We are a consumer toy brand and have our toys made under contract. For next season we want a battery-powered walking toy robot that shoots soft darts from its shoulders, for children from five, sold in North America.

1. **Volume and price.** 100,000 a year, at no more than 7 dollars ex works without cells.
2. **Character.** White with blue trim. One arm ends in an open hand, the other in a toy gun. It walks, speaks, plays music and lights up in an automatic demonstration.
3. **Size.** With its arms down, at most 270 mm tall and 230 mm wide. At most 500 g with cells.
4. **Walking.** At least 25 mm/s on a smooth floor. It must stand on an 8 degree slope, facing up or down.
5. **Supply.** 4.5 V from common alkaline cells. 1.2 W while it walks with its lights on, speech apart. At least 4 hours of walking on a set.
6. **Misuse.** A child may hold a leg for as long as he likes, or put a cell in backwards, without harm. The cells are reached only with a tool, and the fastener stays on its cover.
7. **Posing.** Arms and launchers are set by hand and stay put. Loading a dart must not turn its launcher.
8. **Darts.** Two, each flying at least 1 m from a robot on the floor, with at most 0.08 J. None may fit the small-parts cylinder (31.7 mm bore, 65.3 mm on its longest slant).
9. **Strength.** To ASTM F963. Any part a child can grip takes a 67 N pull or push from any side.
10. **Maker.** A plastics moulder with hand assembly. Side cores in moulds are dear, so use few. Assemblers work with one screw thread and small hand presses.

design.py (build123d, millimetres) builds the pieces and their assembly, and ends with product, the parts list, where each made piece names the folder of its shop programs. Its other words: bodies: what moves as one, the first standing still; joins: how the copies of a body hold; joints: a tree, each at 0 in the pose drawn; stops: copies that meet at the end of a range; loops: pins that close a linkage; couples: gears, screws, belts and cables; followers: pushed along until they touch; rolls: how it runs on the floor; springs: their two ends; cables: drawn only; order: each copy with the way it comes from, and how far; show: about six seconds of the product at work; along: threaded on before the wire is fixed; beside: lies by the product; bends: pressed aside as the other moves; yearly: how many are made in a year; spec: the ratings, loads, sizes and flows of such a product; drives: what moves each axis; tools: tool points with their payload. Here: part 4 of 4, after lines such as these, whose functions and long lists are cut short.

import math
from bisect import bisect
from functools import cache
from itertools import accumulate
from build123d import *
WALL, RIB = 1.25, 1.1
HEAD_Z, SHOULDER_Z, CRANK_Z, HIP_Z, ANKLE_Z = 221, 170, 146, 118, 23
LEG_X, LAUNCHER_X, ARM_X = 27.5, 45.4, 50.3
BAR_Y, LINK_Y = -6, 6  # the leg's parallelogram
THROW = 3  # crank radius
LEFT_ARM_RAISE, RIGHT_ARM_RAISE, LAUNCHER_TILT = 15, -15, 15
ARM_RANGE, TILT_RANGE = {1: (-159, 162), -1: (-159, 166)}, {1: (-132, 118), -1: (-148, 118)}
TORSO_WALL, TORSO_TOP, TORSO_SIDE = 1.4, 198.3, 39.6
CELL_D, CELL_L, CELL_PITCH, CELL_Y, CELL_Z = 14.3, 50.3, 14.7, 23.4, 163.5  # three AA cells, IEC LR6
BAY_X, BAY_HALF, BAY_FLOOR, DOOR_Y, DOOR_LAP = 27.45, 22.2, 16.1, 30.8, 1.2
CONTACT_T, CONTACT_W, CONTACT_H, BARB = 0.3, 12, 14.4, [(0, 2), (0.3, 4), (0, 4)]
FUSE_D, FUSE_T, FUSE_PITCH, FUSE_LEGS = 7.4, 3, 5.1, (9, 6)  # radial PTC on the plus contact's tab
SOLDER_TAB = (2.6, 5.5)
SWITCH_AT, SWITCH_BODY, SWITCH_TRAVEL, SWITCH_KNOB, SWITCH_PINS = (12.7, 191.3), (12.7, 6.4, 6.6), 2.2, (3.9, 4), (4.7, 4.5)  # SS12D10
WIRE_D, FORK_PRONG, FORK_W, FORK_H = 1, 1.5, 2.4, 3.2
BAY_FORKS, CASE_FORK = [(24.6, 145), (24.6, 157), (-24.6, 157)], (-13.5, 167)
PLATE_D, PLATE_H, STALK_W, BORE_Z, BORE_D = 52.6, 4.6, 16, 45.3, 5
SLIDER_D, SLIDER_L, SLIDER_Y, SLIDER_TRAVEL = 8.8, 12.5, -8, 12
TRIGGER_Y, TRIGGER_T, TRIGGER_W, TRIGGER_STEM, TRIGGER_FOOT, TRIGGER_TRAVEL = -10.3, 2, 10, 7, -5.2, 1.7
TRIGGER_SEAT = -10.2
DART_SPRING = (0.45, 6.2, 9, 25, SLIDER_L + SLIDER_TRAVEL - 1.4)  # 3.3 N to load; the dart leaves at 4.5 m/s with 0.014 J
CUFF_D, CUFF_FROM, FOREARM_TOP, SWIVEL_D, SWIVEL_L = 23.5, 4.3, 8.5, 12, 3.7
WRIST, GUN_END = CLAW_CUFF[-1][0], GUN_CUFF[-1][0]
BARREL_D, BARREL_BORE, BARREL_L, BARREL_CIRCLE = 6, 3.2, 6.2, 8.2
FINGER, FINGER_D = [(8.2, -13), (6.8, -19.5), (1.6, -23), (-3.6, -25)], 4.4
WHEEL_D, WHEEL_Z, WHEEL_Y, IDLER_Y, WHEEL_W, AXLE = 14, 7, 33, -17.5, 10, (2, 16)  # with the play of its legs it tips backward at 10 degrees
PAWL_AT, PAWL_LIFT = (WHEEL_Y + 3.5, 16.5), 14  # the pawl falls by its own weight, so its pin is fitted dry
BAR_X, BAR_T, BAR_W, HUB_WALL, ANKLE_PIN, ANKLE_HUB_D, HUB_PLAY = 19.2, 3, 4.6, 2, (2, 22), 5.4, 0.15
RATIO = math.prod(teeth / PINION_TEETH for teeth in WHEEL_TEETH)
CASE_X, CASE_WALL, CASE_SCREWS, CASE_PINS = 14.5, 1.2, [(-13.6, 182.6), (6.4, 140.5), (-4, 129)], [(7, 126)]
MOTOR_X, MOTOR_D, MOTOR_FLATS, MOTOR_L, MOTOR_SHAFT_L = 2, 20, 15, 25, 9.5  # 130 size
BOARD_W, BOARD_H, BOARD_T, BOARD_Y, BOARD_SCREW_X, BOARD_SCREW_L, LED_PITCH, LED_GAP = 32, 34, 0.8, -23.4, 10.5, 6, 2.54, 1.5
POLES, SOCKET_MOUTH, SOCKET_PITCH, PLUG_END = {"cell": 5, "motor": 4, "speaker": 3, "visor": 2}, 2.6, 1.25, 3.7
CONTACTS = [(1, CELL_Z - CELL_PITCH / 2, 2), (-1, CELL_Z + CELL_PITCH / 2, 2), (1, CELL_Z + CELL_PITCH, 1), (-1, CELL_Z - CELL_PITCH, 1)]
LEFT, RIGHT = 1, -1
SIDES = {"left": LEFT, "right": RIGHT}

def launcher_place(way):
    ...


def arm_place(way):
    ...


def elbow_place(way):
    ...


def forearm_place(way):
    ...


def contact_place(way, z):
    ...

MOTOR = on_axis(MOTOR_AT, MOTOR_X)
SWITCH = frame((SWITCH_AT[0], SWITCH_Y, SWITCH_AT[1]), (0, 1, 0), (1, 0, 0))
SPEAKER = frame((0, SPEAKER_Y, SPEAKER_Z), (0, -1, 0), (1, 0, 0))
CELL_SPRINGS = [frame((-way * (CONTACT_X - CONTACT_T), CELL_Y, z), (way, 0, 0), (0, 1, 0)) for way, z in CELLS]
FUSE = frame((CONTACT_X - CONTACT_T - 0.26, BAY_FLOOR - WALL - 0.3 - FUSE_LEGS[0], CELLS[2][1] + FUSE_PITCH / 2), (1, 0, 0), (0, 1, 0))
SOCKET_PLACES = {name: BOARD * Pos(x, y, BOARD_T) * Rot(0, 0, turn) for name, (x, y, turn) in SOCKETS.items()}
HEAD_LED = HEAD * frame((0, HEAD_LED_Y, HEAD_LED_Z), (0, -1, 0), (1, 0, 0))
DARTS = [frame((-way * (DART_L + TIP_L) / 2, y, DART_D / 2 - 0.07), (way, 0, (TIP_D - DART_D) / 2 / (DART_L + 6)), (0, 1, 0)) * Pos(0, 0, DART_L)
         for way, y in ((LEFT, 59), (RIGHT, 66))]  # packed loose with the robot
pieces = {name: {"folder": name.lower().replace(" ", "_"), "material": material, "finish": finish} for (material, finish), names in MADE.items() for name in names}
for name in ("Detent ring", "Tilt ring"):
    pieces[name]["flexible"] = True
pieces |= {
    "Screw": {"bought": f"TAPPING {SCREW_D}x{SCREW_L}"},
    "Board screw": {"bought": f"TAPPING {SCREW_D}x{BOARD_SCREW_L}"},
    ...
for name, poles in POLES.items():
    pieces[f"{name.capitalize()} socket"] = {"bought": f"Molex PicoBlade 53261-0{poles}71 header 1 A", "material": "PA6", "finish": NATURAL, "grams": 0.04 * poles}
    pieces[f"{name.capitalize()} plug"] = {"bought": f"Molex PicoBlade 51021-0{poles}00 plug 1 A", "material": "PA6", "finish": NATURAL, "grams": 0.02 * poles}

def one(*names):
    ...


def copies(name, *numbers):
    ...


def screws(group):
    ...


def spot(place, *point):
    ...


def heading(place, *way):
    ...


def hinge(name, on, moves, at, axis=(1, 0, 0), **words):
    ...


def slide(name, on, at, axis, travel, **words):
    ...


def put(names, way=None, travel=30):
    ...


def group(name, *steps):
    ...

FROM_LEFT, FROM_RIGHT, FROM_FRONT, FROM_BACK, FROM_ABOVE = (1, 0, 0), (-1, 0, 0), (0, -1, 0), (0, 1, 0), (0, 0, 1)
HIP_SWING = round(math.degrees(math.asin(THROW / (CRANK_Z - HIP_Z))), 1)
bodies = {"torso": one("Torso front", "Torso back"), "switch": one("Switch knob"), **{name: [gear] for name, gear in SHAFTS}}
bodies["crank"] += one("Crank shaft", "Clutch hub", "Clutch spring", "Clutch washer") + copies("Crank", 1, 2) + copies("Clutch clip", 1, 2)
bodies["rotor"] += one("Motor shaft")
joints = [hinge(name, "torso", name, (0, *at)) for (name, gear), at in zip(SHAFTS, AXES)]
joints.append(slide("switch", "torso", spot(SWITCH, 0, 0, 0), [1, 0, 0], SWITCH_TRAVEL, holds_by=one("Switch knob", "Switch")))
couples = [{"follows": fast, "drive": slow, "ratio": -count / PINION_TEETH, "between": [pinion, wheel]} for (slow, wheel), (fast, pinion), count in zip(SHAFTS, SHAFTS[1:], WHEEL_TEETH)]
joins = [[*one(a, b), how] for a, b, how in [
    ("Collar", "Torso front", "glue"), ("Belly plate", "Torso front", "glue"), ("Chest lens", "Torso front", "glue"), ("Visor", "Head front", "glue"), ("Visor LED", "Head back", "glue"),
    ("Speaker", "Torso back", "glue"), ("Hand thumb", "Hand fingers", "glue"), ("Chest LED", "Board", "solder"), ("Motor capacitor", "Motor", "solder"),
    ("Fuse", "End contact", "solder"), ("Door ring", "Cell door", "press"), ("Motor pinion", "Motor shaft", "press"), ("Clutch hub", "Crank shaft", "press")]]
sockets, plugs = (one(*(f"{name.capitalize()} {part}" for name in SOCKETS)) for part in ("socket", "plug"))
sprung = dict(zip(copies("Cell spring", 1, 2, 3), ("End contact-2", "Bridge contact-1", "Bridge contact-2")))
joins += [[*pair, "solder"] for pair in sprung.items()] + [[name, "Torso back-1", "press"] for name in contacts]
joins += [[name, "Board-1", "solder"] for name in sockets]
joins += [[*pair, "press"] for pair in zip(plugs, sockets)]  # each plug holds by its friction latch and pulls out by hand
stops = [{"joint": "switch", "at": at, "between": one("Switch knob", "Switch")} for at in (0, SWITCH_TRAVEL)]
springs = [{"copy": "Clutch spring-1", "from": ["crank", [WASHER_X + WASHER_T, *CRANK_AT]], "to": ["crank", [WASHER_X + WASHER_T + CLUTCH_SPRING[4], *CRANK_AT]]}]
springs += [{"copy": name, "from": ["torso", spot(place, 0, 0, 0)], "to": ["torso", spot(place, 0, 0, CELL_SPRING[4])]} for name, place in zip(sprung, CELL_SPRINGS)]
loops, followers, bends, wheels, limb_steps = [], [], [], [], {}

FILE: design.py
for n, (side, way) in enumerate(SIDES.items(), 1):
    mine = lambda *names: [f"{name}-{n}" for name in names]
    sided = lambda *names: one(*(f"{side.capitalize()} {name}" for name in names))
    outer_leg, inner_leg, outer_pod, inner_pod, arm_front, arm_back = sided("leg outer", "leg inner", "launcher outer", "launcher inner", "upper arm front", "upper arm back")
    forearm_front, forearm_back, *tool = one("Claw forearm front", "Claw forearm back", "Hand fingers", "Hand thumb") if way == LEFT else one("Gun forearm front", "Gun forearm back", "Gun barrels")
    ankle_pins, axles = copies("Ankle pin", 2 * n - 1, 2 * n), copies("Axle", 3 * n - 2, 3 * n - 1, 3 * n)
    leg, link, foot, wheel, idler, pawl_body, launcher, slider_body, trigger_body, upper_arm, forearm = (
        f"{side} {name}" for name in ("leg", "link", "foot", "wheel", "idler", "pawl", "launcher", "slider", "trigger", "upper arm", "forearm"))
    bodies |= {
        leg: [outer_leg, inner_leg, *mine("Leg bar", "Knee cap"), *screws(leg)],
        link: mine("Link bar"),
        foot: [*mine("Foot left half", "Foot right half", "Toe band"), *ankle_pins, *axles, *screws(foot)],
        wheel: mine("Ratchet wheel", "Tyre"),
        idler: mine("Idler wheel"),
        pawl_body: mine("Pawl"),
        launcher: [outer_pod, inner_pod, *mine("Dart spring", "Trigger spring"), *screws(launcher)],
        slider_body: mine("Dart slider"),
        trigger_body: mine("Trigger"),
        upper_arm: [arm_front, arm_back, *mine("Elbow front", "Elbow back", "Elbow ring"), *screws(f"{side} arm")],
        forearm: [forearm_front, forearm_back, *tool, *screws(forearm)],
    }
    x, pod_place, raised, swing = way * LEG_X, launcher_place(way), LEFT_ARM_RAISE if way == LEFT else RIGHT_ARM_RAISE, [-HIP_SWING, HIP_SWING]
    bar_x = way * (BAR_X + BAR_T / 2)
    joints += [
        hinge(f"{side} hip", "torso", leg, (bar_x, BAR_Y, HIP_Z), range=swing),
        hinge(link, "torso", link, (bar_x, LINK_Y, HIP_Z), range=swing),
        hinge(f"{side} ankle", leg, foot, (x, BAR_Y, ANKLE_Z), range=swing),
        hinge(wheel, foot, wheel, (x, WHEEL_Y, WHEEL_Z)),
        hinge(idler, foot, idler, (x, IDLER_Y, WHEEL_Z)),
        hinge(pawl_body, foot, pawl_body, (x, *PAWL_AT), range=[-PAWL_LIFT, 1]),
        hinge(f"{side} shoulder", "torso", upper_arm, (way * TORSO_SIDE, 0, SHOULDER_Z), FROM_RIGHT, range=[end - raised for end in ARM_RANGE[way]], holds_by=[*mine("Detent ring"), arm_front]),
        hinge(f"{side} elbow", upper_arm, forearm, spot(forearm_place(way), 0, 0, -FOREARM_TOP), heading(forearm_place(way), 0, 0, 1), holds_by=[*mine("Elbow ring"), forearm_front]),
        hinge(launcher, "torso", launcher, spot(pod_place, 0, 0, 0), FROM_RIGHT, range=[end - LAUNCHER_TILT for end in TILT_RANGE[way]], holds_by=[*mine("Tilt ring"), inner_pod]),
        slide(slider_body, launcher, spot(pod_place, 0, SLIDER_Y, BORE_Z), heading(pod_place, 0, 1, 0), SLIDER_TRAVEL),
        slide(trigger_body, launcher, spot(pod_place, 0, TRIGGER_Y, BORE_Z), heading(pod_place, 0, 0, -1), TRIGGER_TRAVEL),
    ]
    loops += [{"between": [leg, "crank"], "type": "slot", "at": [bar_x, BAR_Y, CRANK_Z + way * THROW], "axis": [1, 0, 0], "along": [0, 0, 1]},
              {"between": [link, foot], "at": [x, LINK_Y, ANKLE_Z], "axis": [1, 0, 0]}]
    followers.append({"joint": pawl_body, "between": mine("Pawl", "Ratchet wheel"), "toward": 1})
    wheels += [[wheel, *mine("Tyre")], [idler, *mine("Idler wheel")]]
    bends += [[*mine("Detent ring"), half] for half in (arm_front, arm_back)] + [[*mine("Tilt ring"), inner_pod]]
    stops += [{"joint": name, "at": at, "between": [*mine(piece), outer_pod]} for name, piece, travel in ((slider_body, "Dart slider", SLIDER_TRAVEL), (trigger_body, "Trigger", TRIGGER_TRAVEL)) for at in (0, travel)]
    rear = SLIDER_Y + SLIDER_L + SLIDER_TRAVEL
    springs += [{"copy": f"Dart spring-{n}", "from": [slider_body, spot(pod_place, 0, rear - DART_SPRING[4], BORE_Z)], "to": [launcher, spot(pod_place, 0, rear, BORE_Z)]},
                {"copy": f"Trigger spring-{n}", "from": [launcher, spot(pod_place, 0, TRIGGER_Y, BORE_Z + TRIGGER_SEAT)], "to": [trigger_body, spot(pod_place, 0, TRIGGER_Y, BORE_Z + TRIGGER_FOOT)]}]
    joins += [[*mine("Crank"), "Crank shaft-1", "press"], [*mine("Tyre", "Ratchet wheel"), "press"],
              [*mine("Knee cap"), outer_leg, "glue"], [*mine("Toe band", "Foot left half"), "glue"], [*mine("Elbow front", "Elbow back"), "glue"], [*mine("Dart tip", "Dart"), "overmould"]]

    # How each limb goes together
    outside, inside = (way, 0, 0), (-way, 0, 0)
    behind = lambda place: heading(place(way), 0, 1, 0)
    before = lambda place: heading(place(way), 0, -1, 0)
    limb_steps[leg] = group(
        leg, put(mine("Foot right half")), put(ankle_pins + axles, FROM_LEFT, 45),
        group(wheel, put(mine("Ratchet wheel")), put(mine("Tyre"), FROM_LEFT, 10)), put(mine("Pawl", "Idler wheel"), FROM_LEFT), put(f"@{wheel}", FROM_LEFT),
        put(mine("Leg bar", "Link bar"), FROM_LEFT), put(mine("Foot left half"), FROM_LEFT), put(screws(foot), FROM_RIGHT), put(mine("Toe band"), FROM_ABOVE, 15),
        put(outer_leg, outside, 40), put(inner_leg, inside, 40), put(screws(leg), inside), put(mine("Knee cap"), FROM_FRONT, 10))
    elbow, hand = f"{side} elbow", group("hand", put(tool[0]), put(tool[-1], heading(forearm_place(way), -1, 0, 0), 15))
    limb_steps[upper_arm] = group(
        f"{side} arm",
        group(elbow, put(mine("Elbow front")), put(mine("Elbow back"), behind(elbow_place), 15), put(mine("Elbow ring"), heading(elbow_place(way), 0, 0, -1), 8)), put(f"@{elbow}"),
        put(arm_front, before(arm_place), 40), put(arm_back, behind(arm_place), 40), put(screws(f"{side} arm"), behind(arm_place)),
        put(forearm_front, before(forearm_place), 40), *([hand] if way == LEFT else []), put("@hand" if way == LEFT else tool, behind(forearm_place)),
        put(forearm_back, behind(forearm_place), 40), put(screws(forearm), behind(forearm_place)),
        group(launcher, put(outer_pod), put(mine("Trigger"), inside, 20), put(mine("Trigger spring"), inside, 20),
              group(slider_body, put(mine("Dart slider")), put(mine("Dart spring"), behind(launcher_place), 15)), put(f"@{slider_body}", inside, 20),
              put(inner_pod, inside, 20), put(screws(launcher), inside, 20)),
        put(f"@{launcher}", inside), put(mine("Tilt ring"), inside, 20), put(mine("Detent ring"), inside, 10))

order = [
    *(group(f"contact {n}", put(plate), put(name, heading(place, 0, 0, 1), 5)) for n, ((name, plate), place) in enumerate(zip(sprung.items(), CELL_SPRINGS), 1)),
    put("Torso back-1"), *(put(name, FROM_BACK) for name in ("@contact 1", "@contact 2", "@contact 3", "End contact-1")), put("Fuse-1", FROM_RIGHT, 5),
    put(one("Switch", "Switch knob"), FROM_FRONT, 40), put("Speaker-1", FROM_FRONT),
    group("chassis",
          put("Gearbox right-1"), put(copies("Short gear pin", 1, 2) + one("Long gear pin"), FROM_LEFT),
          group("motor", put(one("Motor", "Motor shaft")), put("Motor capacitor-1", FROM_RIGHT, 10), put("Motor pinion-1", FROM_LEFT, 10)), put("@motor", FROM_LEFT, 40),
          group("clutch", put("Crank shaft-1"), put("Clutch clip-2", FROM_FRONT, 8), *(put(name, FROM_RIGHT) for name in one("Clutch hub", "Output gear", "Clutch spring", "Clutch washer")),
                put("Clutch clip-1", FROM_FRONT, 8)), put("@clutch", FROM_LEFT),
          put("Slow gear-1", FROM_LEFT), put("Fast gear-2", FROM_LEFT), put("Fast gear-1", FROM_LEFT), put("Gearbox left-1", FROM_LEFT), put(screws("gearbox"), FROM_LEFT),
          put("Crank-1", FROM_LEFT, 10), put("Crank-2", FROM_RIGHT, 10), put(one("Hip rod", "Link rod"), FROM_LEFT, 50),
          group("board", put("Board-1"), put(sockets + one("Chest LED"), FROM_FRONT, 10)), put("@board", FROM_FRONT, 10), put(copies("Board screw", 1, 2), FROM_FRONT),
          limb_steps["left leg"], put("@left leg", FROM_LEFT, 15), limb_steps["right leg"], put("@right leg", FROM_RIGHT, 15)),
    put("@chassis", FROM_FRONT, 70), put(screws("ears"), FROM_FRONT),
    group("head", put("Head back-1"), put("Visor LED-1", FROM_FRONT, 20),
          group("face", put("Head front-1"), put("Visor-1", FROM_BACK)), put("@face", FROM_FRONT), put(screws("head"), FROM_BACK)),
    put("@head", FROM_FRONT, 50),
    *(put(name, heading(place, 0, -1, 0), 4) for name, place in zip(plugs, SOCKET_PLACES.values())),
    limb_steps["left upper arm"], put("@left arm", FROM_FRONT, 70), limb_steps["right upper arm"], put("@right arm", FROM_FRONT, 70),
    group("chest", put("Torso front-1"), put("Chest lens-1", FROM_BACK, 40), put(one("Collar", "Belly plate"), FROM_FRONT, 15)),
    put("@chest", FROM_FRONT, 50), put(screws("torso"), FROM_BACK, 40),
    put(copies("Cell", 1, 2, 3), FROM_BACK),
    group("door", put("Cell door-1"), put("Door ring-1", FROM_FRONT, 5)),
    {"put": ["@door"], "turn": {"at": [0, DOOR_Y + TORSO_WALL, CELL_Z - BAY_HALF - DOOR_LAP], "axis": [-1, 0, 0], "angle": 20}, "from": [0, 0.5, 0.866], "travel": 20}, put("Door screw-1", FROM_BACK, 15),
]
for n, place in enumerate(DARTS, 1):
    order += [group(f"dart {n}", put(f"Dart-{n}"), put(f"Dart tip-{n}", heading(place, 0, 0, 1), 12)), put(f"@dart {n}", FROM_ABOVE, 10)]

def lead(colour, *points):
    """A wire inside the torso, through the points in a smooth curve."""
    points = [Vector(*p) for p in points]
    legs = [(b - a).normalized() for a, b in zip(points, points[1:])]
    ways = [legs[0], *((a + b).normalized() for a, b in zip(legs, legs[1:])), legs[-1]]
    return {"d": WIRE_D, "finish": f"{colour} plastic", "through": [["torso", [round(v, 2) for v in p], [round(v, 3) for v in way]] for p, way in zip(points, ways)]}


def plug_pole(name, pin):
    """Where a wire leaves its plug, and a point straight out from there."""
    return [spot(SOCKET_PLACES[name], (pin - (POLES[name] + 1) / 2) * SOCKET_PITCH, -PLUG_END - out, 1.9) for out in (0, 2)]


def tab(k):
    return spot(contact_place(*CONTACTS[k][:2]), 0, 1.4 - SOLDER_TAB[1], CONTACT_T)


def switch_pin(x):
    return spot(SWITCH, x, 0, 0.1 - SWITCH_BODY[1] - SWITCH_PINS[1])


def in_bay_fork(k, layer):
    """Upward through one of the forks on the bay's floor."""
    (x, z), y = BAY_FORKS[k], BAY_FLOOR - WALL - 0.6 - 1.1 * layer
    return [(x, y, z + along) for along in (-2.5, 0, 2.5)]


def in_case_fork(way, layer):
    """Forward through the fork on one side of the gearbox."""
    (y, z), x = CASE_FORK, way * (CASE_X + 0.7 + 1.1 * layer)
    return [(x, y + along, z) for along in (2.5, 0, -2.5)]


def into(name, pin):
    return plug_pole(name, pin)[::-1]


# Supply: three AA cells in series, 4.5 V, 0.4 A walking with sound and 0.8 A at most as the motor starts. The resettable fuse (0.9 A) is soldered to the plus
#   contact, ahead of every lead. From it the plus lead runs through the slide switch (2 A), which is the stop and cuts everything, to J1 and Q3, a P-channel
#   MOSFET that blocks reversed cells; the minus lead runs from the lower end contact to J1.
# Motor, 0.6 A at most: J2, switched by Q1 (AO3400A, 5 A) with the diode D1 across it, and 100 nF on its tabs. The controller reads its current on the shunt R8
#   (0.22 A at the rated torque, 0.31 A or more as the clutch slips) and stops it for 20 s when that has stayed over 0.28 A for 2 s.
# Speaker, 8 ohm: socket LS1, from the voice chip U2 through Q2, with 10 ohm above it and 6.8 ohm in its emitter, 0.19 A at most. Visor lamp: socket D3,
#   from the controller through 100 ohm, up the neck. Chest lamp: on the board.
# All wires are 28 AWG; plugs bear 1 A. There are no brakes or encoders, and no wire crosses a joint.
# No lead goes to the torso's front: all are plugged in on the gearbox in open view, and lie in their forks behind and above the cranks' hoods.
cables = [
    lead("red", spot(FUSE, FUSE_LEGS[1], FUSE_PITCH / 2, 0), (24.2, 11.2, 184.8), (21.4, 11.2, 186.4), (18.8, 12.6, 188.6), (17.6, 15, 190.4), switch_pin(SWITCH_PINS[0])),
    lead("red", switch_pin(0), (11.4, 14.6, 190.8), (5, 9.5, 189), (-9, -2, 188.8), (-16, -10, 187.6), (-17.6, -14.6, 180), (-19.6, -16, 171), (-22.2, -18, 167.4), (-23.6, -21.8, 165.6),
         (-23.2, -24.8, 162.8), (-20.8, -25.9, 161.3), *into("cell", 1)),
    lead("black", tab(3), (-25.4, 13, 151), *in_bay_fork(2, 0), (-24.2, 12.6, 164.6), (-21, 7, 167), (-16.6, -3, 167), *in_case_fork(RIGHT, 0), (-16.2, -18.8, 166.8), (-19.4, -20.4, 166),
         (-24, -20.4, 164.8), (-26.8, -21.8, 162), (-26, -24.2, 159.4), (-22.4, -25.8, 159), *into("cell", 2)),
    lead("blue", spot(MOTOR, -7.2, 0, -MOTOR_L - 2.6), (-26, -12, 179), (-24.6, -19, 180.4), (-22, -24.4, 180.6), *into("motor", 1)),
    lead("red", spot(MOTOR, 6.8, 0.6, -MOTOR_L - 2.8), (-26.8, 3, 181.4), (-27.4, -6.5, 181.4), (-27.4, -14, 179), (-25.6, -21, 178.8), (-22.4, -25, 179.2), *into("motor", 2)),
    *(lead("yellow", spot(SPEAKER, way * 3, 9.5, 3), (7, 14.6, 134 + 1.2 * layer), (15, 14.4 - 0.6 * layer, 135 + 1.2 * layer), (22.4, 14 - 1.1 * layer, 138.6), *in_bay_fork(0, layer), *in_bay_fork(1, layer),
           (24.2 + layer, 12.6 - 1.1 * layer, 164.6), (21 + 1.4 * layer, 7, 167), (17 + 1.1 * layer, -3, 167), *in_case_fork(LEFT, layer), (16.1 + 1.2 * layer, -19, 166.8 + 0.8 * layer), (19.6 + layer, -20.8, 166 + layer),
           (23.6 + layer, -20.8, 164 + 0.8 * layer), (25.4 + 1.2 * layer, -22.2, 161), (24.4 + 0.8 * layer, -24.4, 158.6 - layer), (21.4, -25.8, 158.2 - 1.2 * layer), *into("speaker", 2 - layer)) for layer, way in enumerate((1, -1))),
    *(lead(colour, spot(HEAD_LED, way * LED_PITCH / 2, -0.25, -3.4), (way * LED_PITCH / 2, 7.2, 218.2), (way * 3.4, 7.8, 214.2), (way * 8, 8.4, 213.8), (way * 12, 8.5, 219), (way * 13, 5.5, 227),
           (way * 10, -0.5, 226), (way * 8, -2.5, 216), (way * 4.8, -2.6, 208), (way * 4.4, -3, 199.5), (2 + way * 3, -4.6, 192.4), (10, -9 + way, 189.6), (18 + 0.6 * way, -14 + 0.6 * way, 187.6),
           (22.8 + 0.6 * way, -18.6, 183.4 + 0.6 * way), (23.4 + 0.3 * way, -22.8, 180.2 + 0.6 * way), (21.2, -25.4, 178.8 + 0.6 * way), *into("visor", pin))
      for colour, pin, way in (("black", 1, -1), ("white", 2, 1))),
]
LOADED_RPM = 5900  # of the motor at the rated torque; on a smooth floor it runs at about 7200
STRIDE = round(4 * (HIP_Z - ANKLE_Z) * math.sin(math.radians(HIP_SWING)))  # walked in one turn of the crank; the ratchets lose about 5 mm of it
product = {
    "name": "YOBI walking toy robot",
    "yearly": 100000,
    "pieces": pieces, "bodies": bodies, "joins": joins, "joints": joints, "stops": stops, "loops": loops, "couples": couples, "followers": followers, "bends": bends, "springs": springs,
    "rolls": {"along": [0, -1, 0], "wheels": wheels},
    # The motor stalls at 2.4 mN m; through the gears that is 0.19 N m, or 0.14 with spent cells, and the clutch slips at 0.12 dry and 0.10 greased
    "drives": [{"joint": "crank", "by": one("Motor", "Motor shaft"), "rated": 0.06, "peak": 0.12, "speed": round(6 * LOADED_RPM / RATIO)}],
    "tools": [{"on": "Hand fingers-1", "at": spot(forearm_place(LEFT), 0, 0, FINGER[1][1] - WRIST), "payload_kg": 0.01},
              {"on": "Gun barrels-1", "at": spot(forearm_place(RIGHT), 0, 0, -GUN_END - BARREL_L), "payload_kg": 0}],
    "cables": cables,
    "beside": copies("Dart", 1, 2) + copies("Dart tip", 1, 2),
    "order": order,
    "show": [{"move": {"switch": SWITCH_TRAVEL}, "light": True, "seconds": 0.4},
             {"move": {"crank": 1080, "roll": 3 * STRIDE}, "light": True, "seconds": 3, "steady": True},
             {"move": {"left shoulder": 105, "right shoulder": 90, "left elbow": 60, "right elbow": -60, "left launcher": -LAUNCHER_TILT, "right launcher": -LAUNCHER_TILT}, "light": True, "seconds": 1.5},
             {"move": {"left slider": SLIDER_TRAVEL, "right slider": SLIDER_TRAVEL}, "light": True, "seconds": 0.5},
             {"move": {"left trigger": TRIGGER_TRAVEL, "right trigger": TRIGGER_TRAVEL, "left slider": 0, "right slider": 0}, "light": True, "seconds": 0.3},
             {"move": {"left trigger": 0, "right trigger": 0, "left launcher": 30, "right launcher": 30}, "light": True, "seconds": 0.6}],
    "spec": {"size": [None, None, 243], "volts": 4.5, "watts": 1.2,
             "grams": 380},
}
